**Robot arm for die-casting cells**

**Who and why**
- Die-casting foundries still pull heavy castings by hand or with slow gantries. They need a floor-mounted six-axis robot arm that takes a casting from the machine, drains it and sets it down.
- 300 a year. The control cabinet, with its six motor drives, is a separate product.

**Load and reach**
- 220 kg at the tool flange, gripper included. Its centre of gravity lies up to 300 mm ahead of the flange and 200 mm off its axis.
- 2650 mm reach to the wrist centre.
- One station stands straight behind the robot and must be reachable by turning either way.

**Motion**
- The three main axes reach at least 80°/s, the wrist 110°/s and the tool 200°/s.
- Repeatability within ±0.2 mm.

**Site**
- Release spray, metal splashes and hot castings strike the front of the arm. Body IP54, wrist IP67.
- Floor space for the base, connectors included: 1300 x 700 mm.
- Mass up to 1400 kg, moved by fork-lift truck.
- 400 V three-phase supply.

**Must fit**
- Customers' grippers: six M10 and one 10 H7 dowel hole on a 140 mm circle, the dowel midway between two threads, and a 50 H7 pilot bore.

**Safety and service**
- ISO 10218-1. Hard stops on the three main axes must stop a runaway at full load and speed.
- Any motor can be changed with the arm in place.

**Cost**
- Works cost of €45,000 or less without the cabinet. Tooling must pay back at 300 a year.

**Design reasoning**

**What the load asks**

The payload weighs 2160 N. Its centre of gravity is 300 mm ahead of the flange and 200 mm off axis. I put the flange 240 mm from the wrist centre, so the load sits √(540² + 200²) = 576 mm from it. J4 and J5 must then hold 2160 × 0.576 = 1.24 kN m, or about 1.3 with the wrist's own weight, and J6 2160 × 0.2 = 0.43 kN m.

For the reach I set J2 280 mm ahead of J1, the lower arm at 1143 mm, and the forearm at 1225 mm with its axis 225 mm above J3, which puts the wrist centre √(1225² + 225²) = 1245 mm from J3. J2's range ends 10° above level, so that gives 280 + 1143 × sin 80° + 1245 = 2651 mm. A lower arm of 1125 mm would do only if it could lie level; here it would miss the reach by 17 mm.

**Where the elbow's motor goes**

J3's motor could stay at the shoulder and work the elbow through a parallel link. That would keep 81 kg of motor and reducer off the end of the lower arm, which costs J2 81 × 9.81 × 1.143 = 0.9 kN m. But the link adds bearings in the spray and limits how far the arm folds. I put the drive on the elbow and let J2 carry it.

**Holding up J2**

With the arm stretched, the payload alone asks 2160 × 2.94 = 6.4 kN m of J2. With the arm's own weight I estimate 13.1 kN m. Through a 197:1 reducer that is 66 N m at the motor, standing still, and a 6 kW servo gives 38. A counterweight half a metre behind J2 that takes off 7.7 kN m would weigh about 1.6 t, more than the whole robot may.

So I use a bought nitrogen cylinder between the arm and the turret, pushing with an estimated 38 to 51 kN. It leaves about 5.4 kN m stretched forward. The worst pose is then leaning back with the forearm folded over, at about 7.1 kN m, or 36 N m at the motor.

**Six drives from two motors**

The cost aim favours few variants: one 6 kW servo for J1 to J3 and one 3 kW servo for J4 to J6, each with brake and absolute encoder. All reducers are bought two-stage cycloidal units with their own main bearings, which saves me separate joint bearings, except in the second cheek of J5's fork.

- J1: 43:1 behind a 22 to 90 spur pair; 4.0 kN m rated, 10 at peak, 102°/s. With about 4000 kg m² (estimate) it reaches full speed in 0.7 s.
- J2: 197:1; 6.2 kN m rated, 91°/s.
- J3: 179:1; the motor gives 38 × 179 × 0.83 = 5.6 kN m against about 5.5 needed; 111°/s.
- J4: 61:1 behind a 50 to 104 pair; 1.4 kN m against 1.3; 141°/s.
- J5: 69:1 behind a second such pair; 1.4 kN m against 1.3; 125°/s.
- J6: 81:1; 0.75 kN m against 0.43; 222°/s.

The spur pairs sit ahead of the reducers, so their play shrinks. J1's 0.2 mm at a radius of 135 mm becomes 0.2 / 135 / 43 × 2650 = 0.09 mm at the wrist centre.

The joint screws most heavily loaded for their size are the twelve M10 of J5's carrier, on a 130 mm circle. At the 3.5 kN m peak each must hold 4.5 kN by friction, which needs 30 kN of clamping at a coefficient of 0.15. They must be class 10.9 or better.

**A wrist without motors**

Motors at the wrist would make short gear trains, but they and their cables would sit in the splashes. I put all three wrist motors at the elbow. Two concentric shafts run through the hollow J4 reducer to mitre gears in the forearm's head, and spur trains under two covers take the motion on. The 22 mm J6 shaft carries 28 N m at peak and twists 0.014 rad over its 0.9 m, which the reducer divides by 81. The price is that J4 turns J5 and J6 slightly, and J5 turns J6. The controller has to take that off.

**Iron, aluminium and sheet**

Base, turret, lower arm, elbow housing and wrist body are ductile iron, sand-cast in core packages and milled at their seats. Weldments would need no patterns, but these are closed, curved boxes with lugs and deep bores. At 300 a year the patterns should pay back. The forearm is aluminium A356, because iron would make the same casting 2.6 times as heavy at the far end of the arm. Its tube widens to about 226 mm across, with 10 mm walls; the payload stresses it to about 8 MPa, or 24 at the edge of a hole, where A356-T6 bears about 60 in fatigue, so stiffness and casting set the wall.

The spur gears are 16MnCr5, hobbed and carburised. The tool flange is 42CrMo4, turned and drilled to the grippers' pattern. Motor boxes are 2 mm steel, laser-cut, bent and welded, since press tools would not pay back at this volume.

**Half a turn each way, and a stop**

A fixed block with a crushable buffer on each side would cost J1 about 20° each way: half the dog, a buffer and half the block make 109 mm at a radius of 310. So the turret's dog pushes a sliding block along two rails until its buffer meets a cast abutment, 0.7° beyond 180°.

The buffers on J1 to J3 are mild steel cups. They bear the drives' peaks (at worst J3's 60 kN, where its cup yields at 85), fold up in a runaway and are then replaced. My estimates, with the motors cut off, are 170 kN × 39 mm = 6.6 kJ for J1 against 6.4 needed, 190 × 28 = 5.3 for J2 against 5.0, and 150 × 24 = 3.6 for J3 against 2.9.

J3's folded end has its stop at 69°. With a stop at 81° the forearm's head would meet the lower arm half a degree later, before the cup could fold, and a rolled forearm touches from about 78.5°. The cup's 24 mm at a radius of 195 mm take 7°, up to 76°, which leaves 2.5° for the arm's give. For this the lower arm's lug reaches 37 mm ahead of the arm's front edge.

**Leads**

Both plugs enter a box behind the base. At the side it would take the 610 mm foot past the 700 mm allowed. Twelve leads climb a 74 mm bore through J1, where they twist. Those of J1 and J2 leave on the turret. The other eight run in one 44 mm conduit past the shoulder to the elbow. It is clamped at each link, with 640 mm free across J2 and 580 mm across J3; I estimate that the worst poses take 555 and 480. No lead runs along the forearm.

**Building and servicing it**

The J1 reducer goes into the turret first, and both onto the base. The lower arm follows with its J2 reducer. Forearm and wrist are built on the bench, joined to the elbow and hung on the arm. The balancer is pinned uncharged and then filled. Each motor comes out with its pinion or coupling once its box is off. Its brake goes with it, so the arm must be propped first, on the side to which it would fall. For J2 that isn't enough: the unloaded arm asks 13.1 − 6.4 = 6.7 kN m, and the balancer's 7.7 would lift it off the prop. So its nitrogen is let out through the filling valve while the old motor's brake still holds the arm, and filled in again once the new one's does. Four pads on the turret take fork-lift brackets.

**Check against the brief**

The model that follows still lacks the stronger stops, conduit sleeve and fork-lift brackets called for here; they hold up its release, and so do the sums, quotes and buyer's answers asked for below.

- Payload and offset: J6 has the torque for it, 0.43 kN m of 0.75. For J4 and J5 that isn't shown, as their 1.3 of 1.4 is an estimate, nor that J2 can hold it standing still, with 7.1 / 197 = 36 N m of its motor's 38, which a hot box lowers. The links' true weights must settle this before release, and J2 must be measured on the first robot. J2 misses it for continuous lifting: 7.1 kN m in the folded pose against 6.2 rated, so only brief lifts there. J3's reducer bears 5.9 kN m at 7 rpm but 4.7 at 15, so in its worst pose J3 must move slowly. Its motor's 5.6 against an estimated 5.5 needs the same sum. Can the buyer accept that? If not, or if their sums fail, both need larger motors in deeper boxes, and J3 a larger reducer: at 15 rpm it takes 5.5 × 1.57 = 8.6 kW. J2's motor must then give well over 43 N m (7.1 / 197 / 0.83), since the heavier elbow adds to its load. If J4's or J5's sum fails, that axis needs a larger reducer.
- Reach: met, 2651 mm at the forward end of J2's range. Station behind: met, ±180°.
- Speeds: met as top speeds, the lowest being 91, 125 and 222°/s against 80, 110 and 200. J2 to J5 can't sustain theirs while lifting the full load in their worst poses: J2 would need 7.1 × 1.59 = 11 kW from a 6 kW motor. If the buyer needs that, all four want larger motors, and J3 a larger reducer.
- Repeatability: to be tested.
- Floor space: met, 1149 x 610 mm over the sockets, which leaves 151 mm for the plugs.
- Mass: met, with 1400 kg allowed. The links add up to about 1235 kg. I declare 1240, since trucks are chosen by it, and the first robot must be weighed. Fork-lift truck: open, as the turret has the pads but their brackets are still to be designed.
- IP54 and IP67: to be tested. The motor boxes only shed splashes; the motors inside are IP67 themselves.
- Splashes and hot castings: open. The plastic conduit passes ahead of the elbow and needs a heat-proof sleeve, and the heat at the wrist's seals must be worked out.
- Supply: met, with 400 V motors. Gripper pattern: met in size, with six M10 and, midway between two, a 10 mm dowel hole on 140 mm, and a 50 mm bore; the drawing must give both holes H7.
- Hard stops: missed on all three axes. All cups are too weak if the motors still drive: J1's then need 6.4 + 10 × 39 / 310 = 7.7 kJ. Thicker walls have to be worked out, and J1's sliding block and rails strengthened for them, as they then take about 170 × 7.7 / 6.6 = 198 kN. The folding forces need proving on a press, together with J1's sliding block, which may yield at its skin, and the lower arm's lug for J3, whose front corner overhangs.
- ISO 10218-1: to be assessed together with the cabinet.
- Motor change: provided for, to be tried on the first robot. With the nitrogen out, J2's brake holds the unloaded arm with 6.7 / 197 = 34 N m of its 72 until the prop takes over.
- Cost: not costed, nor is the patterns' payback; both need quotes before release. Two motor sizes, sand castings and untooled sheet serve it.

The castings' heavy places, above all the turret's J1 ring, may shrink. I will section the first ones.

design.py (build123d, millimetres) builds the pieces and their assembly, and ends with product, the parts list, where each made piece names the folder of its shop programs. Its other words: bodies: what moves as one, the first standing still; joins: how the copies of a body hold; joints: a tree, each at 0 in the pose drawn; loops: pins that close a linkage; couples: gears, screws, belts and cables; followers: pushed along until they touch; cables: drawn only; order: each copy with the way it comes from, and how far; show: about six seconds of the product at work; stands: false if it is held, hung or bolted down; mounted: what a wall, door or bench holds; pushed: stays until it is moved on; carries: the load of its use; yearly: how many are made in a year; spec: the ratings, loads, sizes and flows of such a product; drives: what moves each axis; tools: tool points with their payload. Part 1 of 5:

FILE: design.py
"""Six-axis foundry robot, 220 kg at 2650 mm. It faces -x; the lower arm hangs on the -y side."""

import math
from functools import cache
from typing import NamedTuple

from build123d import *


X, Y, Z = Vector(1, 0, 0), Vector(0, 1, 0), Vector(0, 0, 1)
CUT, KEEP = Mode.SUBTRACT, Mode.INTERSECT
PITCH = {3: 0.5, 4: 0.7, 5: 0.8, 6: 1, 8: 1.25, 10: 1.5, 12: 1.75, 16: 2}  # ISO coarse threads
CLEAR = {3: 3.4, 4: 4.5, 5: 5.5, 6: 6.6, 8: 9, 10: 11, 12: 13.5, 16: 17.5}  # clearance holes
HEAD = {3: 5.5, 4: 7, 5: 8.5, 6: 10, 8: 13, 10: 16, 12: 18, 16: 24}  # ISO 4762 heads
STOCK = 3  # machining allowance on the castings
EDGE = 0.5  # lead-in on turned edges
PILOT = 0.06  # play of a large spigot in its seat
SLIP = 0.02  # play of a keyed hub or a sleeve
GRIP = 0.01  # a shaft's oversize in a bearing
PRESS = 0.09  # oversize of a large pressed spigot
BEDDED = 0.2  # play of a cap that is set in with sealant


# ---------------------------------------------------------------- places and features
def facing(point, up, x=None, turn=0):
    """A place at point whose z is up, turned about it."""
    x = x or (Y if abs(Vector(up).X) > 0.9 else X)
    return Plane(origin=point, x_dir=x, z_dir=up).location * Rot(0, 0, turn)


def spot(place, x=0, y=0, z=0):
    return (place * Pos(x, y, z)).position


def way(place, direction=Z):
    return spot(place, *direction) - place.position


def polar(radius, angle):
    return radius * math.cos(math.radians(angle)), radius * math.sin(math.radians(angle))


def around(place, circle, angles, z=0):
    """Points on a bolt circle; angles is a list, or a count of even steps that straddle the x axis."""
    angles = [(k + 0.5) * 360 / angles for k in range(angles)] if isinstance(angles, int) else angles
    return [spot(place, *polar(circle / 2, a), z) for a in angles]


def side(y):
    """The plane at y, drawn in (x, z); it extrudes toward -y."""
    return Plane.XZ.offset(-y)


def level(z):
    return Plane.XY.offset(z)


def station(x):
    """The plane at x, drawn in (y, z)."""
    return Plane.YZ.offset(x)


def rounded(corners):
    """A face through corners (u, v) or (u, v, radius)."""
    points, runs = [Vector(c[0], c[1]) for c in corners], []
    for k, (corner, here) in enumerate(zip(corners, points)):
        radius = corner[2] if len(corner) > 2 else 0
        back, on = (points[k - 1] - here).normalized(), (points[(k + 1) % len(points)] - here).normalized()
        half = math.radians(back.get_angle(on)) / 2
        reach = radius / math.tan(half)
        runs.append([here + back * reach, here + (back + on).normalized() * (radius / math.sin(half) - radius), here + on * reach] if radius else [here])
    return joined(runs)


def belt(wheels):
    """The face inside a band laid anticlockwise round wheels (u, v, radius); a negative radius presses in from outside."""
    tangents = []
    for (u0, v0, r0), (u1, v1, r1) in zip(wheels, [*wheels[1:], wheels[0]]):
        tangents.append(math.degrees(math.atan2(v1 - v0, u1 - u0) - math.acos((r0 - r1) / math.hypot(u1 - u0, v1 - v0))))
    runs = []
    for k, (u, v, r) in enumerate(wheels):
        first, last = tangents[k - 1], tangents[k]
        sweep = (last - first) % 360 - (360 if r < 0 else 0)
        runs.append([Vector(u, v) + Vector(*polar(r, first + sweep * f)) for f in ((0, 0.5, 1) if r else (0,))])
    return joined(runs)


def joined(runs):
    edges = []
    for run, following in zip(runs, [*runs[1:], runs[0]]):
        edges += [Edge.make_three_point_arc(*run)] if len(run) == 3 else []
        edges += [Edge.make_line(run[-1], following[0])] if (following[0] - run[-1]).length > 1e-6 else []
    face = Face(Wire(edges))
    return face if face.normal_at().Z > 0 else -face


def oblong(u0, u1, v0, v1):
    return [(u0, v0), (u1, v0), (u1, v1), (u0, v1)]


def panel(u0, u1, v0, v1, radius=0):
    return rounded([(*corner, radius) for corner in oblong(u0, u1, v0, v1)])


def centred(length, width, radius):
    return panel(-length / 2, length / 2, -width / 2, width / 2, radius)


def cylinder(d, start, end):
    start, end = Vector(start), Vector(end)
    return Solid.make_cylinder(d / 2, (end - start).length, Plane(facing(start, (end - start).normalized())))


def rod(d, start, end, mode=Mode.ADD):
    add(cylinder(d, start, end), mode=mode)


def boss(d, start, end, edge=3):
    """A round boss with its far edge rounded."""
    solid = cylinder(d, start, end)
    add(solid.fillet(edge, [solid.edges().filter_by(GeomType.CIRCLE).sort_by_distance(end)[0]]))


def block(x0, x1, y0, y1, z0, z1, radius=0, mode=Mode.ADD):
    solid = Solid.make_box(x1 - x0, y1 - y0, z1 - z0, Plane((x0, y0, z0)))
    add(solid.fillet(radius, solid.edges()) if radius else solid, mode=mode)


def spin(corners, place=Location(), mode=Mode.ADD):
    """Revolves corners (radius, z) about the z of place."""
    add(place * Solid.revolve(Plane.XZ * rounded(corners), 360, Axis.Z), mode=mode)


def blend(builder, radius):
    """Rounds the seam where the last feature meets the piece."""
    fillet(builder.edges(Select.NEW), radius)


class Seat(NamedTuple):
    """A milled round face or bore: the middle of its floor, the way it opens, and the hole that is there before."""
    floor: Vector
    up: Vector
    d: float
    depth: float
    core: float = 0
    lead: float = 0  # chamfer at its mouth
    cored: bool = False  # cast with only the allowance on its wall and floor
    in_line: bool = False  # roughed only, and then bored in one pass with its fellow


class Pad(NamedTuple):
    """A milled flat: its corners on the floor that place gives, and a free spot beside it or in a hole."""
    place: Location
    corners: list
    entry: tuple = ()
    depth: float = STOCK + 1


class Holes(NamedTuple):
    """Holes of one size, entered at points. kind: drill, ream or bore, any of them blind, tap (blind) or tap through; depth: of the full size."""
    points: list
    into: Vector
    d: float
    depth: float
    kind: str = "drill"
    onward: float = 0  # how far the tap drill goes, where it breaks through beyond the thread

    @property
    def drill(self):
        return round(self.d - PITCH[self.d] + 0.001, 1) if "tap" in self.kind else self.d

    @property
    def drilled(self):
        return self.onward or self.depth + (3 * PITCH[self.d] if self.kind == "tap" else 0)


def tap_lead(size):
    """How far a thread is cut beyond its screw's tip."""
    return math.ceil(1.5 * PITCH[size])


def counterbores(points, up, size, depth):
    return [Seat(p, up, HEAD[size] + 2, depth) for p in points]


def mill(cuts):
    """Takes seats and pads out of the piece in hand."""
    tools = []
    for cut in cuts:
        if isinstance(cut, Pad):
            tools.append(cut.place * Solid.extrude(rounded(cut.corners), Z * cut.depth))
            continue
        r = cut.d / 2
        mouth = [(r, cut.depth - cut.lead), (r + cut.lead, cut.depth)] if cut.lead else [(r, cut.depth)]
        tools.append(facing(cut.floor, cut.up) * Solid.revolve(Plane.XZ * rounded([(0, 0), (r, 0), *mouth, (0, cut.depth)]), 360, Axis.Z))
    add(tools, mode=CUT)


def drill(patterns):
    """Takes holes out of the piece in hand; threads are drawn at their major diameter."""
    tools = []
    for holes in patterns:
        r, core = holes.d / 2, holes.drill / 2
        foot = [(core, holes.depth), (core, holes.drilled), (0, holes.drilled + 0.6 * core)] if holes.kind == "tap" else [(0, holes.depth + 0.6 * r * ("blind" in holes.kind))]
        tool = Solid.revolve(Plane.XZ * rounded([(0, 0), (r, 0), (r, holes.depth), *foot]), 360, Axis.Z)
        tools += [facing(p, holes.into) * tool for p in holes.points]
    add(tools, mode=CUT)


class Turned(NamedTuple):
    """A turned piece along z from 0: steps (diameter, z at which it ends), and grooves (diameter, z, width)."""
    outside: list
    inside: list = []
    grooves: list = []
    inner_grooves: list = []
    edge: float = EDGE

    @property
    def length(self):
        return self.outside[-1][1]

    def contour(self, inner=False):
        """(radius, z) along the outside or the bore, with a chamfer on each edge that stands out."""
        steps, sign, points, z0 = (self.inside, -1, [], 0) if inner else (self.outside, 1, [], 0)
        for k, (d, z1) in enumerate(steps):
            drops = [sign * (d - steps[n][0]) / 2 if 0 <= n < len(steps) else self.edge * 2 for n in (k - 1, k + 1)]
            first, last = (min(self.edge, drop / 2) if d and drop > 0 else 0 for drop in drops)
            points += [(d / 2 - sign * first, z0), (d / 2, z0 + first)] if first else [(d / 2, z0)]
            points += [(d / 2, z1 - last), (d / 2 - sign * last, z1)] if last else [(d / 2, z1)]
            z0 = z1
        return points or [(0, 0), (0, self.length)]


def turn(piece):
    spin(piece.contour() + piece.contour(inner=True)[::-1])
    for d, z, width in piece.grooves:
        spin([(d / 2, z), (d / 2 + 3, z), (d / 2 + 3, z + width), (d / 2, z + width)], mode=CUT)
    for d, z, width in piece.inner_grooves:
        rod(d, Z * z, Z * (z + width), CUT)


class Folded(NamedTuple):
    """Bent sheet: one of its faces runs through points on plane, the metal lies to their left, and it is width wide."""
    plane: Plane
    points: list
    width: float
    thickness: float = 2

    @property
    def radius(self):
        return self.thickness * (1.5 if self.thickness > 3 else 1)


def fold(sheet):
    points = [Vector(*p) for p in sheet.points]
    runs = [(b - a).normalized() for a, b in zip(points, points[1:])]
    near, far = [], []
    for point, before, after in zip(points, [runs[0], *runs], [*runs, runs[-1]]):
        bend = before.cross(after).Z
        mitre = Z.cross(before + after) * (sheet.thickness / (1 + before.dot(after)))
        radii = (0, 0) if abs(bend) < 1e-6 else (sheet.radius + sheet.thickness, sheet.radius)[:: 1 if bend > 0 else -1]
        near.append((point.X, point.Y, radii[0]))
        far.append((point.X + mitre.X, point.Y + mitre.Y, radii[1]))
    extrude(sheet.plane * rounded(near + far[::-1]), sheet.width)


# ---------------------------------------------------------------- axes
J2_AHEAD, J2_HEIGHT, LOWER_ARM, J4_RISE, FOREARM_LENGTH, FLANGE_REACH = 280, 670, 1143, 225, 1225, 240
J2_RANGE, J3_RANGE = (-80, 60), (-68, 95)  # from upright, back positive; from square, up positive. A rolled forearm touches the lower arm from -78.5
LEAN, WRIST_DROP = 30, 30
SHOULDER = Vector(-J2_AHEAD, 0, J2_HEIGHT)
ARM = Pos(SHOULDER) * Rot(0, LEAN, 0)  # origin on J2, z along the lower arm
ELBOW = ARM * Pos(0, 0, LOWER_ARM)  # origin on J3, -x along the forearm
FOREARM = ELBOW * Pos(-FOREARM_LENGTH, 0, J4_RISE)  # origin at the wrist centre
WRIST = FOREARM * Rot(0, -WRIST_DROP, 0)  # -x toward the tool


def on_j4(x, y=0, z=0):
    """A point of the elbow, measured from the forearm's axis."""
    return Vector(x, y, J4_RISE + z)


def on_j2(y):
    return SHOULDER + Y * y


# ---------------------------------------------------------------- bought drives
class Reducer(NamedTuple):
    """A two-stage cycloidal reducer along z, the carrier's bolt face at 0."""
    ratio: int
    carrier: float  # diameter
    length: float
    bore: float
    nose: float  # the case's three diameters ...
    flange: float
    spigot: float
    steps: tuple  # ... and the four z that bound them
    heads: float  # z on which the case screws bear
    case_screws: tuple  # count, circle, size, length
    carrier_screws: tuple  # in each of three groups: count, degrees apart; circle, size, length
    rings: tuple  # bores of the O-rings on the carrier's face and on the case's
    kilograms: float
    grease_way: tuple  # from the gears to the carrier's face, inside its O-ring: radius, angle, diameter
    spur: tuple = ()  # crankshaft gears: diameter, circle, width
    pilot: tuple = ()  # recess in the carrier's face: diameter, depth
    cap: tuple = ()  # on the case's far end, round the input gear: z of its inside, bore, height of its thrust ring
    sunk: bool = False  # the crankshaft gears lie in pockets of the carrier's bolt face

    def case_points(self, place, z):
        return around(place, self.case_screws[1], self.case_screws[0], z)

    def carrier_points(self, place, z=0):
        count, step, circle = self.carrier_screws[:3]
        return around(place, circle, [60 + 120 * g + step * (k - (count - 1) / 2) for g in range(3) for k in range(count)], z)

    def case_threads(self, place):
        """The tapped holes that the case needs in its link."""
        size, length = self.case_screws[2:]
        return Holes(self.case_points(place, self.steps[2]), way(place), size, self.heads + length - self.steps[2] + tap_lead(size), "tap")

    def carrier_holes(self, place, wall):
        """The holes for the carrier's screws in a wall that is so thick under their heads."""
        return Holes(self.carrier_points(place, -wall), way(place), CLEAR[self.carrier_screws[3]], wall)

    def outlet(self, place, z=0):
        """A point in line with the grease way."""
        return spot(place, *polar(*self.grease_way[:2]), z)

    def outlet_hole(self, place, depth):
        """The drilling that takes the grease way on into the carrier's link."""
        return Holes([self.outlet(place)], -way(place), self.grease_way[2], depth, "drill blind")


J1_REDUCER = Reducer(43, 330, 130, 110.2, 360, 424, 352, (8, 40, 110, 125), 40, (24, 396, 12, 90), (6, 16, 270, 16, 50), (200, 366), 80, (90, 93, 8), (96, 224, 14))
J2_REDUCER = Reducer(197, 290, 137, 54, 320, 370, 320, (10, 57, 117, 132), 57, (24, 347, 12, 80), (6, 15, 250, 16, 45), (216, 324), 76, (100, 0, 8), (116, 150, 16), cap=(157.5, 24, 1.5))
J3_REDUCER = Reducer(179, 228, 148, 54, 292, 294, 244, (30, 33, 87, 141), 43, (24, 270, 12, 65), (4, 20, 176, 16, 50), (200, 247), 53, (50, -20, 8), (70, 104, 14), sunk=True)
J4_REDUCER = Reducer(61, 226, 100, 64.2, 250, 280, 236, (14, 58, 82, 100), 58, (24, 260, 8, 40), (6, 15, 166, 12, 35), (200, 238), 31, (60, 120, 8), cap=(100.5, 77, 0.2))
J5_REDUCER = Reducer(69, 156, 74, 38, 208, 220, 160, (3, 34, 67, 77), 34, (16, 187, 8, 50), (4, 22, 130, 10, 35), (145, 166), 12, (62, 0, 8), pilot=(80, 36), cap=(74.5, 30, 4.5))
J6_REDUCER = Reducer(81, 124, 78, 38, 140, 180, 136, (4, 28, 45, 78), 28, (16, 158, 6, 30), (3, 24, 100, 10, 40), (70, 141), 8, (30, 120, 4), pilot=(50, 5))
RING_CORD, RING_GROOVE = 3, (4, 2.3)  # O-rings and their face grooves: width, depth
# Each stop has a mild steel cup as its buffer, which bears its drive's peak unharmed, folds up in a runaway, and is then renewed.
# Those of J3 give 24 mm at about 150 kN, which takes 3.6 kJ. Those of J2 give 28 mm at about 190 kN, which takes 5.3 kJ.
# Those of J1 give 39 mm at about 170 kN, which takes 6.6 kJ
BUFFER_D, BUFFER_LENGTH, BUFFER_WALL, BUFFER_WEB = 30, 44, 4.5, 5
J1_BUFFER_LENGTH, J1_BUFFER_WALL = 69, 5
J2_BUFFER_LENGTH, J2_BUFFER_WALL = 52, 5.5
OVERRUN = 1  # degrees from the end of J2's and J3's range to their stops
J2_RUN_OUT = 7.5  # degrees beyond its range at which J2's buffers are folded up
GAUGE_HOLE = (6, 8)  # diameter, depth
END_CAP_HEIGHT = 7


def ring_groove(bore, z, direction, place=Location()):
    r, (width, depth) = (bore + RING_CORD) / 2, RING_GROOVE
    spin([(r - width / 2, z), (r + width / 2, z), (r + width / 2, z + direction * depth), (r - width / 2, z + direction * depth)], place, CUT)


def tapped_at(places, size, depth, kind="tap", onward=0):
    """One hole under each of places, tapped unless kind says otherwise."""
    return [Holes([place.position], -way(place), size, depth, kind, onward) for place in places]


def gauge_holes(*places):
    """Each axis has a reamed hole in both its links; the two pins of a mastering gauge enter them only at the axis's zero."""
    return tapped_at(places, *GAUGE_HOLE, "ream blind")


class Servo(NamedTuple):
    """An AC servo motor: flange face at z = 0, shaft toward +z, sockets toward +x."""
    square: float
    flange: float
    spigot: float
    circle: float
    screw: tuple  # size, length
    shaft: tuple  # diameter, z of its shoulder, z of its end
    key: tuple  # width, length, how far it stands from the axis
    stator: float  # lengths behind the flange face
    brake: float
    encoder: float
    sockets: tuple  # how far the power and the encoder socket stand from the axis
    kilograms: float

    def points(self, place, z=0):
        return around(place, self.circle, 4, z)

    def threads(self, place):
        return Holes(self.points(place), way(place), self.screw[0], self.screw[1] - self.flange + tap_lead(self.screw[0]), "tap")

    @property
    def ring(self):
        return round(self.spigot) + 4

    def power(self):
        return Vector(self.sockets[0], 0, 22 - self.stator)

    def signal(self):
        return Vector(self.sockets[1], 0, 17 - self.encoder)


# Motors in the usual 180 and 130 frames
LARGE = Servo(176, 20, 114.3, 200, (12, 40), (35, 10, 70), (10, 50, 20.5), 205, 255, 298, (112, 75), 28)
SMALL = Servo(130, 14, 110, 145, (8, 25), (22, 5, 45), (6, 32, 13.5), 140, 180, 214, (85, 58), 11)
MOTOR_PAD = LARGE.square / 2 - 1  # half the width of the milled pad under a large motor
KEY_PLAY = 0.3  # over a key's back


class Gear(NamedTuple):
    module: float
    teeth: int
    width: float
    backlash: float = 0.1

    @property
    def radius(self):
        return self.module * self.teeth / 2

    @property
    def tip(self):
        return self.module * (self.teeth + 2)


# ---------------------------------------------------------------- base
FOOT_X, FOOT_Y, FOOT_TOP, FOOT_RELIEF = 360, 305, 34, 8
FOOT_CORNERS = (132, 15)  # front, rear
FOOT_PADS = (-200, 178, 160)  # the relief runs between these x, and within this y
FOOT_BOLTS, FOOT_BOLT_D, FOOT_DOWEL, FOOT_DOWEL_D = [(302, 195), (266, 233), (228, 270)], 24, (278, 272), 16
FOOT_SPOTS, FOOT_SPOT_D = [Vector(i * x, j * y, FOOT_TOP - 3) for x, y in FOOT_BOLTS for i in (-1, 1) for j in (-1, 1)], 40  # sunk seats for the washers
BELL_TOP, BELL_WELL, J1_SEAT, BELL_ROOF, ROOF_RELIEF = 222, 226, 170, 25, 230
BELL = [(324, 30), (324, FOOT_TOP), (296, FOOT_TOP + 1, 26), (289, 135, 260), (253, BELL_TOP, 6)]
BELL_ROOM = [(276, -10), (276, 60, 100), (268, J1_SEAT - BELL_ROOF - STOCK, 30)]
NECK_HALF, NECK_FLARE, NECK_END, NECK_TOP, NECK_WALL, TUNNEL_TOP = 172, 335, 380, 200, 16, 166
BOX_HALF, BOX_END, BOX_FLOOR = 216, 760, 4
SIDE_PAD = (150, 172)  # on the far side: half its length, its top
STOP_HALF, STOP_LEDGE = 128, 190  # the abutments' faces, and the milled ledge that is sunk between them
ABUTMENT, ABUTMENT_X = [(STOP_HALF, STOP_LEDGE - 10), (NECK_HALF - 1, STOP_LEDGE - 10), (NECK_HALF - 1, NECK_TOP + 2), (154, 245, 4), (STOP_HALF, 245, 2)], (270, 330)  # (y, z)
GUIDE, GUIDE_GAP = (220, 36, 30), 48  # the stop pin's two rails, and the room between them
STOP_BED, STOP_DRAIN = GUIDE_GAP / 2 + GUIDE[1] + 1, (24, 5)  # half the ledge's width; the gutter that drains it into the well: width, depth
STOP_RIB, STOP_RIB_X = [(NECK_HALF - 2, TUNNEL_TOP + 2), (NECK_HALF - 2, 105), (100, 146, 60)], (290, 330)  # ties the abutments together under the roof
DRAINS = [(-1, 180), (1, J1_SEAT - 8)]  # notches that drain the well round the reducer: side, z of the V's point
J1_MARK = facing((-278, 0, 208), -X)
J1_PLACE = facing(Z * J1_SEAT, Z)
J1_STOP = facing((310, 0, STOP_LEDGE), Z, Y)  # x along the stop pin's travel
GUIDES, GUIDE_SCREWS = [J1_STOP * Rot(0, 0, angle) * Pos(0, GUIDE_GAP / 2) for angle in (0, 180)], [(i * u, GUIDE[1] / 2) for i in (-1, 1) for u in (26, 58, 90)]
J1_OUTLET = J1_REDUCER.outlet(J1_PLACE, -12)
BASE_PLUG, BASE_STEP = facing((J1_OUTLET.X, FOOT_Y - 2, J1_OUTLET.Z), Y), 118  # J1's outlet, and the step in its long drilling
EARTH_POINTS = [Vector(NECK_END, y, 22) for y in (-20, 20)]
BOX_POINTS = [Vector(NECK_END, y, z) for y in (-184, 184) for z in (57, 147)]
TUBE_SPIGOT, TUBE_D, TUBE_BORE, TUBE_TOP = 86, 90, 74, 405  # cable tube
BASE_CUTS = [
    *(Pad(facing((x, y, 0), -Z), oblong(-100, 100, -82, 82)) for x in (-275, 270) for y in (-232, 232)),
    Seat(Z * (J1_SEAT - BELL_ROOF), -Z, 310, STOCK + 1, core=ROOF_RELIEF),
    Seat(Z * J1_SEAT, Z, J1_REDUCER.carrier + PILOT, 5, core=TUBE_SPIGOT - 2 * STOCK, lead=1),
    Seat(Z * (J1_SEAT - BELL_ROOF), Z, TUBE_SPIGOT, BELL_ROOF, core=TUBE_SPIGOT - 2 * STOCK, lead=0.5),
    Pad(J1_STOP, oblong(-STOP_HALF + 4, STOP_HALF - 4, -STOP_BED - 1, STOP_BED + 1), (0, 0)),
    Pad(facing((NECK_END, 0, 0), X), oblong(-BOX_HALF - 9, BOX_HALF + 9, 0, NECK_TOP + 9)),
]
BASE_HOLES = [
    Holes(FOOT_SPOTS, -Z, FOOT_BOLT_D, FOOT_TOP),  # M20 floor bolts
    Holes([Vector(i * FOOT_DOWEL[0], j * FOOT_DOWEL[1], FOOT_TOP) for i in (-1, 1) for j in (-1, 1)], -Z, FOOT_DOWEL_D, FOOT_TOP, "ream"),
    J1_REDUCER.carrier_holes(J1_PLACE, BELL_ROOF),
    Holes(BOX_POINTS, -X, 8, 16, "tap"),
    Holes([spot(guide, *p) for guide in GUIDES for p in GUIDE_SCREWS], -Z, 12, 21, "tap", 42),
    Holes(EARTH_POINTS, -X, 6, 12, "tap"),
    J1_REDUCER.outlet_hole(J1_PLACE, J1_SEAT - J1_OUTLET.Z),
    *tapped_at([BASE_PLUG], 10, 14, onward=BASE_STEP),
    Holes([spot(BASE_PLUG, z=-BASE_STEP)], -Y, J1_REDUCER.grease_way[2], math.ceil(BASE_PLUG.position.Y - J1_OUTLET.Y) - BASE_STEP, "drill blind"),
    *gauge_holes(J1_MARK),
]


@cache
def base_casting():
    with BuildPart() as base:
        front, rear = FOOT_CORNERS
        foot = rounded([(-FOOT_X, -FOOT_Y, front), (FOOT_X, -FOOT_Y, rear), (FOOT_X, FOOT_Y, rear), (-FOOT_X, FOOT_Y, front)])
        plate = Solid.extrude(level(-STOCK) * foot, Z * (FOOT_TOP + STOCK))
        spin([(0, BELL[0][1]), *BELL, (0, BELL_TOP)])
        extrude(foot, BELL_TOP + 1, mode=KEEP)
        add(plate.fillet(4, plate.edges().group_by(Axis.Z)[-1]))
        block(FOOT_PADS[0], FOOT_PADS[1], -400, 400, -10, FOOT_RELIEF, mode=CUT)
        block(-400, 400, -FOOT_PADS[2], FOOT_PADS[2], -10, FOOT_RELIEF, mode=CUT)
        half = [(150, NECK_HALF), (NECK_FLARE, NECK_HALF, 10), (NECK_END - 6, BOX_HALF, 6), (NECK_END + STOCK, BOX_HALF)]
        extrude(level(FOOT_RELIEF + 2) * rounded([(c[0], -c[1], *c[2:]) for c in half] + half[::-1]), NECK_TOP - FOOT_RELIEF - 2)
        block(-SIDE_PAD[0], SIDE_PAD[0], 200, FOOT_Y - 2, 20, SIDE_PAD[1], 6)
        extrude(J1_STOP * Pos(0, 0, -2) * panel(-STOP_HALF, STOP_HALF, -STOP_BED - 3, STOP_BED + 5, 6), BELL_TOP, mode=CUT)
        extrude(J1_STOP * Pos(0, 0, STOCK) * panel(-STOP_HALF + 6, STOP_HALF - 6, -STOP_BED, STOP_BED, 10), -10)
        extrude(J1_STOP * Pos(0, 0, -STOP_DRAIN[1]) * panel(-STOP_DRAIN[0] / 2, STOP_DRAIN[0] / 2, -STOP_BED - 2, 110, 6), BELL_TOP, mode=CUT)
        for j in (-1, 1):
            extrude(station(ABUTMENT_X[0]) * rounded([(j * c[0], *c[1:]) for c in ABUTMENT]), ABUTMENT_X[1] - ABUTMENT_X[0])
        block(J1_MARK.position.X, -235, -16, 16, 170, BELL_TOP - 1, 4)
        add([cylinder(FOOT_SPOT_D, p, p + Z * 6) for p in FOOT_SPOTS], mode=CUT)
        for j, point in DRAINS:
            extrude(side(j * 200) * rounded([(-42, BELL_TOP + 1), (0, point, 16), (42, BELL_TOP + 1)]), -j * 90, mode=CUT)
        spin([(0, J1_SEAT + 5), (BELL_WELL - 2, J1_SEAT + 5, 8), (BELL_WELL, BELL_TOP + 1), (0, BELL_TOP + 1)], mode=CUT)
        spin([(0, BELL_ROOM[0][1]), *BELL_ROOM, (0, BELL_ROOM[-1][1])], mode=CUT)
        tunnel = [(205, FOOT_TOP), (400, FOOT_TOP), (400, TUNNEL_TOP), (280, TUNNEL_TOP, 20), (240, 130, 20), (205, 130)]
        extrude(side(NECK_HALF - NECK_WALL) * rounded(tunnel), 2 * (NECK_HALF - NECK_WALL), mode=CUT)
        extrude(station(STOP_RIB_X[0]) * rounded([*STOP_RIB, *((-c[0], *c[1:]) for c in STOP_RIB[::-1])]), STOP_RIB_X[1] - STOP_RIB_X[0])
        rod(ROOF_RELIEF, Z * 100, Z * (J1_SEAT - BELL_ROOF + 1), CUT)
        rod(TUBE_SPIGOT - 2 * STOCK, Z * 100, Z * BELL_TOP, CUT)
    return base.part


def make_base():
    with BuildPart() as base:
        add(base_casting())
        mill(BASE_CUTS)
        drill(BASE_HOLES)
    return base.part


# ---------------------------------------------------------------- turret
RING_FOOT, RING_R, DECK = 268, 268, 402
J1_FACE = J1_SEAT + J1_REDUCER.steps[2]
DRUM = [(240, RING_FOOT, 3), (240, 293), (RING_R, 296, 3), (RING_R, 340, 3), (262, 343), (260, DECK, 8)]
GEAR_ROOM = [(178, J1_FACE - STOCK), (178, 314, 6), (246, 314, 12), (246, 385, 12), (96, 385, 6), (84, 364)]
J1_BEARING, J1_BEARING_Z, J1_SEAL = (110, 140, 16), 368, (TUBE_D, 110, 12)
J1_SEAL_TOP = J1_BEARING_Z + J1_BEARING[2] + 2 + J1_SEAL[2]  # its back lies here, and it opens down, toward the grease
J1_PINION, J1_WHEEL = Gear(3, 22, 26), Gear(3, 90, 22)
J1_MOTOR_ANGLE, J1_PAD_TOP, J1_PAD_THICK = 67, 405, 34
J1_MOTOR = facing((*polar(J1_PINION.radius + J1_WHEEL.radius, J1_MOTOR_ANGLE), J1_PAD_TOP), -Z, Y)
J1_BOX = (-32, 165, 56, 312, 768)  # x, x, y, y, top
SKIRT_FOOT, SKIRT_ANGLE, DOG = 260, 35, (-324, 25, 248, 276)  # the dog's tip, half width, bottom and top
FORK_PAD, FORK_PAD_Y, FORK_HOLES, FORK_Z = (87, 185, 300, 341), 264, (106, 166), 321
HOUSING_R, HOUSING_NEAR, HOUSING_FAR, HOUSING_BORE = 219, -73, 77, 201
HUB_R, HUB_IN, HUB_OUT = 202, -75, -141  # the lower arm's hub, which faces the housing
J2_FACE, J2_WALL = 42, 18  # the carrier's seat, and the wall under its screws
FEED_RIB = (25, 150, HOUSING_BORE + 8)  # inside the housing, it feeds that wall from the riser on top: half width, radii
J2_PLACE, J2_MOTOR = facing(on_j2(J2_FACE), -Y), facing(on_j2(HOUSING_FAR), -Y, -Z)
PEDESTAL = [(-290, DECK - 12), (-340, 520), (-280, 600), (-82, 590), (-78, DECK - 12)]
FLARE = [(324, -264, -214, 152, -150, 210), (DECK - 1, -340, -272, 122, -150, 208), (480, -413, -391, 66, -230, 66), (530, -450, -436, 65, -230, 65)]  # z, front x; crease x, y; rear x, y
FLARE_POCKET = [(-358, 480), (-262, DECK + 1, 40), (-100, DECK + 1), (-100, 480)]
PEDESTAL_POCKET = [(-308, 424, 10), (-116, 428, 14), (-108, 518, 8), (-J2_AHEAD, J2_HEIGHT, -HOUSING_R - 2), (-324, 438, 9)]
FLARE_ROOM = [(-200, 335), (-252, 335, 10), (-298, 385, 6), (-200, 385)]
NOSE_ROOM = [(-60, -76), (-112, -76, 6), (-112, -92, 10), (-60, -128)], 485  # cores out the cowl's nose: (x, y), top
ARCH_ENDS, ARCH = [(-272, 122), (-104, 256)], [(0, DECK - 1), (50, 340), (125, 374, 150), (215, 372), (215, DECK - 1)]  # the web that ties the flare to the drum, along its face
STOP_GUSSET = [(-518, 540), (-505, 512, 6), (-420, 478), (-420, 560)]  # under J2's front lug
COWL = [(-132, -96, 505, 50), (-90, -136, 536, 60), (0, -166, 584, 66), (130, -158, 652, 50), (240, -150, 652, 40), (360, -150, 610, 40)]  # x, near y, top, radius
COWL_FAR, COWL_WALL = 50, 12
COWL_SIDE = [(-140, DECK - 8), (236, DECK - 8), (282, 442, 60), (346, 500, 50), (346, 600, 40), (262, 668), (-140, 668)]
BALANCER_Y, EYE_HALF = -222, 46
ANCHOR = Vector(272, BALANCER_Y, 555)  # the balancer's rear pin
FEED_NECK = (-15, 35)  # ties its boss to the cowl's roof, and feeds it from the riser there: x from the pin
ANCHOR_FACE = BALANCER_Y + EYE_HALF + 1.1
PIN_D, PIN_SHANK, PIN_THREAD, PIN_HEAD = 50, 133, (16, 22), (70, 8)
ANCHOR_HEAD = BALANCER_Y - 34  # y of the rear pin's head
ANCHOR_FLOOR = Vector(ANCHOR.X, ANCHOR_HEAD + PIN_SHANK, ANCHOR.Z)  # the rear pin's shoulder is tightened against it, so that the eye keeps 0.2 of end play
PORT, PORT_D = Vector(168, -166, 466), 70  # where the conduit leaves the turret
CONDUIT_DROP = 10  # it lies low in the port, so that its clamp and stay clear the balancer's boot with the arm forward
LEAD_PORT, GROMMET_HOLE = Vector(-50, COWL_FAR, 484), 44  # where the J1 and J2 leads leave it
TOP_PAD = (150, 238, -146, -90, 676)
J2_STOP_ANGLES, J2_STOP_TIP, J2_STOP_FACE = (-27, 156), 272, 12  # the lugs' rise from straight ahead
J2_STOP_NEAR, J2_STOP_WIDTHS, J2_STOP_RAMPS = -62, (45, 105), (40, 75)  # the rear lug has no gusset, and reaches the housing's back wall
J2_BUFFER_SPOT = (-250, -40)
REAR_BUFFER = Pos(SHOULDER) * Rot(0, J2_STOP_ANGLES[1], 0) * facing((*J2_BUFFER_SPOT, -J2_STOP_FACE), -Z)
J1_BOX_POINTS = [Vector(J1_BOX[0] - 15, y, J1_PAD_TOP) for y in (130, 175, 220)]
J2_BOX = (-385, -165, 381, 424, 770)  # front, rear, far y, bottom, top
J2_BOX_POINTS = [Vector(J2_BOX[1] + 16, HOUSING_FAR, z) for z in (645, 695, 750)]
# The leads of J1 and J2 pass a plate that stays on the turret; each box has an open notch for it, and comes off with its motor plugged in.
GLANDS, GLAND_SCREWS = [facing((J1_BOX[0], 268, J1_PAD_TOP), Y, -X), facing((J2_BOX[1], HOUSING_FAR, 560), Z, X)], [(15, 0, z) for z in (-18, 18)]  # x out of the box
STRAP_POINTS = [Vector(x, -RING_R, 380) for x in (-88, -62)]
STAY_POINTS = [Vector(228, PORT.Y, z) for z in (450, 474)]
BOX_FEET, FOOT_HOLE = [facing((J1_BOX[1], 110, J1_PAD_TOP), -Y, X), facing((J2_BOX[0], HOUSING_FAR, 560), -Z, -X)], 17
J2_OUTLET = J2_REDUCER.outlet(J2_PLACE, -9)
TURRET_PLUGS = [facing((-120, 170, DECK), Z), facing(on_j2(J2_OUTLET.Y) + X * HOUSING_R, X)]  # J1's filler and J2's outlet, both outside the boxes
HAND_HOLE, HAND_HOLE_D, HAND_COVER_D, HAND_CIRCLE, HAND_RING = facing((250, COWL_FAR + 4, 535), Y), 112, 160, 144, 120  # for laying the leads in the cowl
GRIP_TOP, GRIP_HOLE = 422, 70  # the collar over the cable tube, in which the leads are held


def pin_thread(floor):
    """The thread beyond the seat of a balancer pin."""
    return Holes([floor], Y, PIN_THREAD[0], PIN_THREAD[1] + tap_lead(PIN_THREAD[0]), "tap")


TURRET_CUTS = [
    Seat(Z * J1_FACE, -Z, J1_REDUCER.flange + PILOT, J1_FACE - RING_FOOT, core=2 * GEAR_ROOM[0][0], lead=1, cored=True),
    Seat(Z * J1_BEARING_Z, -Z, 184, 5, core=TUBE_D - 2),
    Seat(Z * (J1_BEARING_Z + J1_BEARING[2]), -Z, J1_BEARING[1], J1_BEARING[2], core=TUBE_D - 2, lead=1),
    Seat(Z * (J1_BEARING_Z + J1_BEARING[2] + 2), -Z, 128, 2, core=TUBE_D - 2),
    Seat(Z * J1_SEAL_TOP, -Z, J1_SEAL[1], J1_SEAL[2], core=TUBE_D - 2, lead=1),
    Seat(Z * (TUBE_TOP + 3), -Z, TUBE_D + 4, 12, core=GRIP_HOLE),
    Pad(facing(J1_MOTOR.position, Z), oblong(-MOTOR_PAD - 1, MOTOR_PAD + 1, -MOTOR_PAD - 1, MOTOR_PAD + 1), (0, 0)),
    Seat(spot(J1_MOTOR, z=8), Z, LARGE.spigot + PILOT, 8, core=LARGE.spigot - 2 * STOCK, lead=1),
    Seat(on_j2(J2_FACE), -Y, J2_REDUCER.carrier + PILOT, 5, core=LARGE.spigot - 2 * STOCK, lead=1),
    Seat(Vector(ANCHOR.X, ANCHOR_FACE, ANCHOR.Z), -Y, 110, STOCK + 1, core=PIN_D - 2 * STOCK),
    Seat(ANCHOR_FLOOR, -Y, PIN_D, ANCHOR_FLOOR.Y - ANCHOR_FACE, lead=1, cored=True),
    Seat(PORT + Y * 45, -Y, PORT_D, 45, core=PORT_D - 2 * STOCK, lead=1),
    Seat(on_j2(HOUSING_FAR), Y, 240, STOCK + 1, core=LARGE.spigot - 2 * STOCK),
    Seat(on_j2(HOUSING_FAR - 8), Y, LARGE.spigot + PILOT, 8, core=LARGE.spigot - 2 * STOCK, lead=1),
    *counterbores(J2_REDUCER.carrier_points(J2_PLACE, -J2_WALL), Y, 16, HOUSING_FAR - J2_FACE - J2_WALL),
    Seat(HAND_HOLE.position, Y, HAND_COVER_D + 2, STOCK + 1, core=HAND_HOLE_D),
]
TURRET_HOLES = [
    J1_REDUCER.case_threads(J1_PLACE),
    LARGE.threads(J1_MOTOR),
    J2_REDUCER.carrier_holes(J2_PLACE, J2_WALL),
    LARGE.threads(J2_MOTOR),
    pin_thread(ANCHOR_FLOOR),
    *(Holes([Vector(i * x, j * FORK_PAD_Y, FORK_Z) for x in FORK_HOLES for i in (-1, 1)], -Y * j, 16, 22, "tap") for j in (-1, 1)),
    Holes([Vector(x, -RING_R, 312) for x in (-25, 25)], Y, 8, 12, "tap"),
    Holes([Vector(x, TOP_PAD[2], 660) for x in (194, 223)], Y, 12, 18, "tap"),
    Holes(J1_BOX_POINTS, -Z, 6, 12, "tap"),
    Holes(J2_BOX_POINTS, -Y, 6, 12, "tap"),
    Holes(STRAP_POINTS + STAY_POINTS, Y, 6, 12, "tap"),
    *tapped_at([*(foot * facing(X * FOOT_HOLE, Y) for foot in BOX_FEET), REAR_BUFFER], 6, 12),
    *tapped_at(TURRET_PLUGS[:1], 10, 17, "tap through"),
    *tapped_at(TURRET_PLUGS[1:], 10, 14, onward=HOUSING_R - J2_REDUCER.grease_way[0]),
    J2_REDUCER.outlet_hole(J2_PLACE, J2_OUTLET.Y - J2_FACE),
    *(Holes([spot(gland, *p) for p in GLAND_SCREWS], -way(gland, Y), 6, 12, "tap") for gland in GLANDS),
    Holes(around(HAND_HOLE, HAND_CIRCLE, 6), -Y, 6, 11, "tap"),
    *gauge_holes(facing((DOG[0], 0, sum(DOG[2:]) / 2), -X), facing(on_j2(-58) + X * HOUSING_R, X)),
]


def cowl(inset, rows):
    return [station(x) * panel(near + inset, COWL_FAR - inset, 300, top - inset, radius - inset) for x, near, top, radius in rows]

@cache
def turret_casting():
    with BuildPart() as hood:
        loft(cowl(0, COWL))
        extrude(side(100) * rounded(COWL_SIDE), 300, mode=KEEP)
        blend(hood, 8)
        boss(132, (ANCHOR.X, -70, ANCHOR.Z), (ANCHOR.X, -162, ANCHOR.Z), 6)
        rod(104, (ANCHOR.X, -150, ANCHOR.Z), (ANCHOR.X, ANCHOR_FACE - STOCK, ANCHOR.Z))
        blend(hood, 6)
        block(*TOP_PAD[:4], 600, TOP_PAD[4], 4)
    with BuildPart() as room:
        loft(cowl(COWL_WALL, COWL))
        extrude(side(100) * offset(rounded(COWL_SIDE), -COWL_WALL, mode=Mode.PRIVATE), 300, mode=KEEP)
        block(-76, 400, -200, 100, DECK + 1, 700, mode=KEEP)
        extrude(level(DECK + 1) * rounded(NOSE_ROOM[0]), NOSE_ROOM[1] - DECK - 1)
        rod(100, (ANCHOR.X, -200, ANCHOR.Z), (ANCHOR.X, -85, ANCHOR.Z), CUT)
        block(*(ANCHOR.X + x for x in FEED_NECK), -200, -85, ANCHOR.Z, 700, mode=CUT)
    with BuildPart() as turret:
        spin([(0, RING_FOOT), *DRUM, (0, DECK)])
        skirt = rounded([(222, SKIRT_FOOT), (RING_R + 2, SKIRT_FOOT, 3), (RING_R + 2, 330, 1.5), (222, 330)])
        revolve(Rot(0, 0, 180 - SKIRT_ANGLE) * (Plane.XZ * skirt), Axis.Z, 2 * SKIRT_ANGLE)
        extrude(level(DOG[2]) * rounded([(DOG[0], -DOG[1], 5), (-282, -DOG[1], 24), (-258, -2 * DOG[1]), (-258, 2 * DOG[1]), (-282, DOG[1], 24), (DOG[0], DOG[1], 5)]), DOG[3] - DOG[2])
        for i in (-1, 1):
            for j in (-1, 1):
                block(*sorted((i * FORK_PAD[0], i * FORK_PAD[1])), *sorted((j * 160, j * FORK_PAD_Y)), *FORK_PAD[2:], 4)
        block(-80, 80, -RING_R, -220, 298, 338, 3)
        block(-104, -46, -RING_R, -200, 366, DECK - 1, 3)
        extrude(station(-101) * rounded([(1 - RING_R, 370), (-244, 338), (-230, 338), (-230, 370)]), 52)
        extrude(side(DOG[1] - 3) * rounded([(-296, DOG[3] - 1), (-260, DOG[3] - 1), (-260, DOG[3] + 20)]), 2 * DOG[1] - 6)
        start, end = (Vector(x, -y, 0) for x, y in ARCH_ENDS)
        extrude(Plane(start, end - start, (end - start).cross(Z)) * rounded(ARCH), -45)
        loft([level(z) * joined([[Vector(x, b), Vector(front, 0), Vector(x, -b)], [Vector(rear, -c)], [Vector(rear, c)]]) for z, front, x, b, rear, c in FLARE], ruled=True)
        extrude(side(HOUSING_NEAR + 3) * rounded(FLARE_POCKET), 200, mode=CUT)
        block(-420, -100, HOUSING_FAR - 5, 260, DECK + 1, 500, mode=CUT)
        extrude(side(HOUSING_FAR - 3) * rounded(PEDESTAL), HOUSING_FAR - HOUSING_NEAR - 4)
        spin([(0, 0), (HOUSING_R, 0, 2), (HOUSING_R, HOUSING_FAR - HOUSING_NEAR - 2, 14), (0, HOUSING_FAR - HOUSING_NEAR - 2)], facing(on_j2(HOUSING_NEAR), Y))
        rod(400, on_j2(0), on_j2(HOUSING_FAR))
        rod(236, on_j2(0), on_j2(HOUSING_FAR + STOCK))
        for angle, width, ramp, up in zip(J2_STOP_ANGLES, J2_STOP_WIDTHS, J2_STOP_RAMPS, (1, -1)):
            lug = rounded([(-200, -ramp * up), (-200, J2_STOP_FACE * up), (-J2_STOP_TIP, J2_STOP_FACE * up, 4), (-J2_STOP_TIP, -J2_STOP_FACE * up, 4)])
            extrude(Pos(SHOULDER) * Rot(0, angle, 0) * (side(J2_STOP_NEAR + width) * lug), width)
            blend(turret, 5)
        extrude(Pos(SHOULDER) * Rot(0, -24, 0) * (side(55) * panel(-14, 14, 200, 228, 3)), 40)  # J2 zero mark
        blend(turret, 4)
        extrude(side(-18) * rounded(STOP_GUSSET), 43)
        extrude(station(-165) * rounded([(-60, DECK - 5), (-60, 478), (-76, 470, 10), (-140, DECK - 5)]), 22)  # rib
        add(hood.part)
        add(room.part, mode=CUT)
        rod(HAND_COVER_D, spot(HAND_HOLE, z=-20), spot(HAND_HOLE, z=STOCK))
        rod(HAND_HOLE_D, spot(HAND_HOLE, z=-25), spot(HAND_HOLE, z=5), CUT)
        boss(100, PORT + Y * 42, PORT, 6)
        block(196, 244, PORT.Y, -130, 436, 488, 3)
        rod(2 * HUB_R + 10, on_j2(HOUSING_NEAR - 0.5), on_j2(-150), CUT)
        rod(140, Z * (DECK - 5), Z * J1_PAD_TOP)
        boss(110, Z * DECK, Z * GRIP_TOP, 2)
        spin([(0, RING_FOOT - 1), (J1_REDUCER.flange / 2 - STOCK, RING_FOOT - 1), (J1_REDUCER.flange / 2 - STOCK, J1_FACE - STOCK), *GEAR_ROOM, (0, GEAR_ROOM[-1][1])], mode=CUT)
        extrude(level(J1_PAD_TOP) * panel(J1_BOX[0] - 26, J1_BOX[1] + 4, J1_BOX[2], J1_BOX[3] + 4, 12), -J1_PAD_THICK)
        extrude(level(J1_PAD_TOP) * panel(J1_BOX[1] - 10, J1_BOX[1] + 32, 82, 138, 6), DECK - 5 - J1_PAD_TOP)
        extrude(Pos(J1_MOTOR.position) * panel(-MOTOR_PAD, MOTOR_PAD, -MOTOR_PAD, MOTOR_PAD, 18), STOCK)
        floor = J2_FACE - 5 - HOUSING_NEAR
        spin([(0, -5), (HOUSING_BORE + 2, -5), (HOUSING_BORE, floor + 18, 10), (168, floor + 18, 8), (156, floor), (0, floor)], facing(on_j2(HOUSING_NEAR), Y), CUT)
        extrude(side(HOUSING_FAR + 5) * belt(PEDESTAL_POCKET), HOUSING_FAR + 5 - HOUSING_NEAR - 16, mode=CUT)
        block(-130, -70, J2_FACE - 4, J2_FACE + 20, J2_HEIGHT - 15, J2_HEIGHT + 15, 4)  # carries J2's outlet drilling
        block(-J2_AHEAD - FEED_RIB[0], -J2_AHEAD + FEED_RIB[0], J2_FACE - 4, J2_FACE + 20, *(J2_HEIGHT + r for r in FEED_RIB[1:]), 4)
        extrude(side(50) * rounded(FLARE_ROOM), 100, mode=CUT)
        rod(TUBE_D - 2, Z * 350, Z * TUBE_TOP, CUT)
        rod(GRIP_HOLE, Z * 350, Z * (GRIP_TOP + 5), CUT)
        rod(LARGE.spigot - 2 * STOCK, spot(J1_MOTOR, z=50), spot(J1_MOTOR, z=-10), CUT)
        rod(LARGE.spigot - 2 * STOCK, on_j2(0), on_j2(100), CUT)
        rod(PORT_D - 2 * STOCK, PORT - Y * 5, PORT + Y * 60, CUT)
        rod(PIN_D - 2 * STOCK, (ANCHOR.X, -200, ANCHOR.Z), ANCHOR_FLOOR - Y * STOCK, CUT)
        rod(GROMMET_HOLE, LEAD_PORT - Y * 50, LEAD_PORT + Y * 5, CUT)
    return turret.part


def make_turret():
    with BuildPart() as turret:
        add(turret_casting())
        mill(TURRET_CUTS)
        ring_groove(HAND_RING, 0, -1, HAND_HOLE)
        drill(TURRET_HOLES)
    return turret.part


# ---------------------------------------------------------------- lower arm
ARM_OUT, ARM_IN, ARM_WALL, ARM_CHAMFER, END_R = -340, -204, 11, 7, 148
LUG, LUG_R = Vector(-202, BALANCER_Y, 8), 82  # the balancer's front pin
HEEL = (166, 356)
ARM_FRONT = [(0, LOWER_ARM, END_R), (-1030, 716, -950), (LUG.X, LUG.Z, LUG_R)]
ARM_BACK = [(-220, 960, 400)]
CHEEK = [*ARM_FRONT, (275, 50, -310), (HEEL[0] - 5, HEEL[1] + 8, 8), *ARM_BACK]
ARM_INNER = [(HUB_OUT, -90), (HUB_OUT, -10), (-60, 150, 100), (24, 335, 190), (-140, 700, 700), (ARM_IN, 960, 200), (ARM_IN, 1300)]  # (y, z)
ARM_SWEEP = 278  # radius left free round the shoulder housing and its stop
POCKET_ANGLES, POCKET_R = (-82, 42), 56  # the balancer's swing in the arm
HEEL_ANGLE = 38  # the slope of the core's floor beside that pocket
HEEL_RELIEF_Y, HEEL_GAP = (TOP_PAD[3], HUB_OUT - 16), 5  # a dent in the arm's back takes the turret's top pad as the rear buffer folds
PIN_SEAT, CAP_D, CAP_SUNK = -288, 116, 16
J2_CASE, HUB_POCKET = facing(Y * J2_FACE, -Y), 49  # the cast pocket's floor clears the reducer by 6
J3_FACE, J3_WALL, J3_LAND = -232, 25, ARM_IN + 1  # the carrier's seat, the wall under its screws, the milled face round it
J3_PLACE = facing(Y * J3_FACE, Y)
J3_CARRIER = Pos(0, 0, LOWER_ARM) * J3_PLACE
DISH_R, DISH_FLOOR, DISH_BORE = 131, -276, 212
J3_SIGHT = 68  # the bore through which the input gear is seen into mesh; an end cap shuts it
BOSS_TOP, ARM_BOSSES = ARM_OUT - 12, [(-43, 858, 40), (139, 858, 40), (-105, 373, 40), (-104, 235, 48)]  # x, z, diameter
PLATES = [facing((2, BOSS_TOP, 314), -Y, -Z, 7), facing((38, BOSS_TOP, LOWER_ARM - 175), -Y, Z)]  # the conduit's two plates
PLATE_SCREWS = [(0, -16), (0, 16)]
CORE_WINDOWS = [(20, 430), (48, 820)]
J3_OUTLET = J3_REDUCER.outlet(J3_CARRIER, -J3_WALL / 2)
NAPE = END_R + 8  # a small pad behind J3
ARM_PLUGS = [Rot(0, 30, 0) * facing((HUB_R, -106, 0), X), facing((NAPE, J3_OUTLET.Y, J3_OUTLET.Z), X)]  # J2's filler and J3's outlet
# The arm's lugs for the stops of J2 and J3; each flank meets its lug, across a buffer, just beyond the range
J2_FLANKS = [Rot(0, angle - end - math.copysign(OVERRUN, end), 0) * Pos(0, 0, -math.copysign(J2_STOP_FACE + J2_BUFFER_LENGTH, end)) for angle, end in zip(J2_STOP_ANGLES, J2_RANGE)]
J2_LUG_RADII = (HOUSING_R + 6, ARM_SWEEP + 2)
J3_STOP_ANGLES, J3_STOP_RADII, J3_LUG_TOP = (32, 171), (168, 222), -150  # the rise of the elbow lugs' faces from straight ahead
J3_FLANKS = [Pos(0, 0, LOWER_ARM) * Rot(0, angle + end + math.copysign(OVERRUN, end), 0) * Pos(0, 0, math.copysign(BUFFER_LENGTH, end)) for angle, end in zip(J3_STOP_ANGLES, J3_RANGE)]
FRONT_BUFFER = J2_FLANKS[0] * facing((*J2_BUFFER_SPOT, 0), -Z)
J3_BUFFERS = [flank * facing((-sum(J3_STOP_RADII) / 2, J3_LUG_TOP - BUFFER_D / 2 - 1, 0), up) for flank, up in zip(J3_FLANKS, (Z, -Z))]
ARM_CUTS = [
    Seat(Y * HUB_IN, Y, 2 * HUB_R + 4, STOCK + 1, core=J2_REDUCER.spigot - 2 * STOCK),
    Seat(Y * (HUB_IN - 18), Y, J2_REDUCER.spigot + PILOT, 18, core=J2_REDUCER.spigot - 2 * STOCK, lead=1),
    Seat(Vector(0, J3_LAND, LOWER_ARM), Y, J3_REDUCER.flange + 4, STOCK + 1, core=J3_REDUCER.carrier - 2 * STOCK),
    Seat(J3_CARRIER.position, Y, J3_REDUCER.carrier + PILOT, J3_LAND - J3_FACE, core=J3_SIGHT - 2 * STOCK, lead=1, cored=True),
    Seat(spot(J3_CARRIER, z=-J3_WALL), -Y, DISH_BORE, J3_FACE - J3_WALL - DISH_FLOOR, core=J3_SIGHT - 2 * STOCK, lead=1, cored=True),
    Seat(spot(J3_CARRIER, z=-J3_WALL + END_CAP_HEIGHT), -Y, J3_SIGHT, END_CAP_HEIGHT, core=J3_SIGHT - 2 * STOCK, lead=0.5),
    Seat(Vector(LUG.X, ARM_OUT + CAP_SUNK + 22, LUG.Z), -Y, CAP_D, CAP_SUNK + 22, core=PIN_HEAD[0] + 2, lead=2, cored=True),
    Seat(Vector(LUG.X, PIN_SEAT, LUG.Z), -Y, PIN_HEAD[0] + 8, PIN_SEAT - ARM_OUT - CAP_SUNK - 22, core=PIN_D - 2 * STOCK, cored=True),
]
ARM_HOLES = [
    J2_REDUCER.case_threads(J2_CASE),
    J3_REDUCER.carrier_holes(J3_CARRIER, J3_WALL),
    Holes([Vector(LUG.X, PIN_SEAT, LUG.Z)], Y, PIN_D, PIN_SHANK + 1, "bore blind"),
    pin_thread(Vector(LUG.X, PIN_SEAT + PIN_SHANK, LUG.Z)),
    Holes([Vector(x, BOSS_TOP, z) for x, z, _ in ARM_BOSSES], Y, 10, 14, "tap"),
    Holes([spot(place, *p) for place in PLATES for p in PLATE_SCREWS], Y, 6, 12, "tap"),
    *tapped_at(ARM_PLUGS[:1], 10, 14, onward=47),
    *tapped_at(ARM_PLUGS[1:], 10, 14, onward=round(NAPE - J3_OUTLET.X) + 5),
    J3_REDUCER.outlet_hole(J3_CARRIER, J3_WALL / 2),
    *gauge_holes(facing((HUB_R, -90, 0), X), facing((NAPE, -250, LOWER_ARM), X)),
    *tapped_at([FRONT_BUFFER, *J3_BUFFERS], 6, 10),
]


def fan(radius, top=POCKET_ANGLES[1]):
    """The room that the balancer sweeps about its pin, in (x, z)."""
    low, high = (polar(700, a) for a in (POCKET_ANGLES[0], top))
    return belt([(LUG.X, LUG.Z, radius), (LUG.X + low[0], LUG.Z + low[1], radius), (LUG.X + high[0], LUG.Z + high[1], radius)])


def heel_relief(extra):
    """Takes out the room of the turret's top pad, as it stands at the end of J2's run-out."""
    place, (far, near) = Rot(0, -J2_RANGE[1] - J2_RUN_OUT, 0) * Pos(-SHOULDER), HEEL_RELIEF_Y
    outline = panel(TOP_PAD[0] - extra, TOP_PAD[1] + extra, DECK, TOP_PAD[4] + extra, 4 + extra)
    extrude(place * (side(far + extra) * outline), far - near + 2 * extra, mode=CUT)


def stop_lug(flanks, radii):
    """The outline, in (x, z), between two flanks."""
    corners = [spot(flank, -r) for flank, both in zip(flanks, (radii, radii[::-1])) for r in both]
    return rounded([(p.X, p.Z, 3) for p in corners])


@cache
def lower_arm_casting():
    with BuildPart() as room:
        inset = [(u, v, r - ARM_WALL) for u, v, r in (*ARM_FRONT, (HEEL[0] - 40, HEEL[1], 40), *ARM_BACK)]
        extrude(side(50) * belt(inset), 50 - ARM_OUT - ARM_WALL - 3)
        inner = [(c[0] - ARM_WALL - 1, *c[1:]) for c in ARM_INNER]
        extrude(station(-400) * rounded([(-400, inner[0][1]), *inner, (-400, inner[-1][1])]), 800, mode=KEEP)
        rod(2 * (ARM_SWEEP + ARM_WALL), Y * 60, Y * (HUB_OUT - 16), CUT)
        extrude(side(-120) * stop_lug(J2_FLANKS, (J2_LUG_RADII[0], ARM_SWEEP + ARM_WALL)), 45)
        rod(2 * END_R + 10, (0, 0, LOWER_ARM), (0, -400, LOWER_ARM), CUT)
        extrude(side(100) * fan(POCKET_R + ARM_WALL, HEEL_ANGLE), 500, mode=CUT)
        extrude(side(HUB_OUT - 5) * fan(POCKET_R + ARM_WALL), 300, mode=CUT)
        block(-400, 0, -400, 0, -100, LUG.Z + LUG_R, mode=CUT)  # the core ends blunt, short of the balancer's lug
        heel_relief(HEEL_GAP + ARM_WALL)
        extrude(side(-150) * offset(stop_lug(J3_FLANKS, J3_STOP_RADII), 26, mode=Mode.PRIVATE), -150 - ARM_IN + 2 * ARM_WALL, mode=CUT)
    with BuildPart() as hollow:  # between the cheeks behind the balancer's pin
        extrude(side(HUB_OUT - 16) * fan(POCKET_R - 2), HUB_OUT - 16 - ARM_OUT - 20)
        rod(2 * LUG_R + 8, (LUG.X, 0, LUG.Z), (LUG.X, -400, LUG.Z), CUT)
    with BuildPart() as arm:
        extrude(side(50) * belt(CHEEK), 50 - ARM_OUT)
        chamfer(arm.faces().sort_by(Axis.Y)[0].edges(), ARM_CHAMFER)
        extrude(side(50) * rounded([(-100, 100), (HUB_R - 3, 20), (110, 236, 120), (HEEL[0] + 2, HEEL[1] + 10), (0, HEEL[1] + 10)]), 50 - HUB_OUT - 1)
        extrude(station(-400) * rounded([(-400, ARM_INNER[0][1]), *ARM_INNER, (-400, ARM_INNER[-1][1])]), 800, mode=KEEP)
        rod(2 * ARM_SWEEP, Y * 60, Y * (HUB_IN - 2), CUT)
        block(-ARM_SWEEP, -HUB_R, HUB_IN - 2, 60, 100, 178, mode=CUT)  # no feather edge where the front runs out
        spin([(0, 0), (HUB_R, 0), (HUB_R, HUB_IN + STOCK - HUB_OUT + 1, 4), (0, HUB_IN + STOCK - HUB_OUT + 1)], facing(Y * (HUB_IN + STOCK), -Y))
        rod(PIN_D + 32, (LUG.X, BALANCER_Y, LUG.Z), (LUG.X, -112, LUG.Z))
        rod(J3_REDUCER.flange, (0, J3_FACE, LOWER_ARM), (0, J3_LAND + STOCK, LOWER_ARM))
        block(END_R - 8, NAPE, -262, -214, LOWER_ARM - 12, LOWER_ARM + 29, 2)
        extrude(side(-20) * stop_lug(J2_FLANKS, J2_LUG_RADII), -20 - HUB_IN + 5)
        extrude(side(J3_LUG_TOP) * stop_lug(J3_FLANKS, J3_STOP_RADII), J3_LUG_TOP - ARM_IN + 20)  # deep enough to tie its overhang to the arm's front wall
        add(room.part, mode=CUT)
        extrude(side(BALANCER_Y + EYE_HALF + 1) * fan(POCKET_R), 2 * EYE_HALF + 2, mode=CUT)
        add(hollow.part, mode=CUT)
        heel_relief(HEEL_GAP)
        spin([(0, -5), (J2_REDUCER.spigot / 2 - STOCK, -5), (J2_REDUCER.spigot / 2 - STOCK, HUB_POCKET, 10), (0, HUB_POCKET)], facing(Y * HUB_IN, -Y), CUT)
        deep, floor, seat = DISH_FLOOR - ARM_OUT, J3_FACE - J3_WALL - STOCK - ARM_OUT, J3_FACE + STOCK - ARM_OUT
        cast, sight, pilot = (d / 2 - STOCK for d in (DISH_BORE, J3_SIGHT, J3_REDUCER.carrier))
        dish = [(0, -1), (DISH_R, -1), (DISH_R - 6, deep, 12), (cast, deep), (cast, floor), (sight, floor), (sight, seat), (pilot, seat), (pilot, 150), (0, 150)]
        spin(dish, facing((0, ARM_OUT, LOWER_ARM), Y), CUT)
        for d, y in [(CAP_D, ARM_OUT + CAP_SUNK + 22), (PIN_HEAD[0] + 8, PIN_SEAT), (PIN_D, BALANCER_Y)]:
            rod(d - 2 * STOCK, (LUG.X, -400, LUG.Z), (LUG.X, y - STOCK, LUG.Z), CUT)
        for x, z, d in ARM_BOSSES:
            boss(d, (x, ARM_OUT + 5, z), (x, BOSS_TOP, z), 4)
            blend(arm, 4)
        for place in PLATES:
            extrude(place * panel(-17, 17, -34, 34, 16), -16)
        for x, z in CORE_WINDOWS:
            rod(80, (x, 60, z), (x, -230, z), CUT)
    return arm.part


def make_lower_arm():
    with BuildPart() as arm:
        add(lower_arm_casting())
        mill(ARM_CUTS)
        drill(ARM_HOLES)
    return arm.part


# ---------------------------------------------------------------- elbow
BARREL_R, BARREL_NOSE, ELBOW_SIDE, ELBOW_WALL = 150, -294, -138, 14
J3_SEAT, J3_SPIGOT = J3_FACE + J3_REDUCER.steps[2], J3_REDUCER.steps[3] - J3_REDUCER.steps[2] + 2
J3_PAD, J3_PAD_HALF, J3_STEP = -15, 90, -62
J3_MOTOR = facing(Y * J3_PAD, -Y, -X)
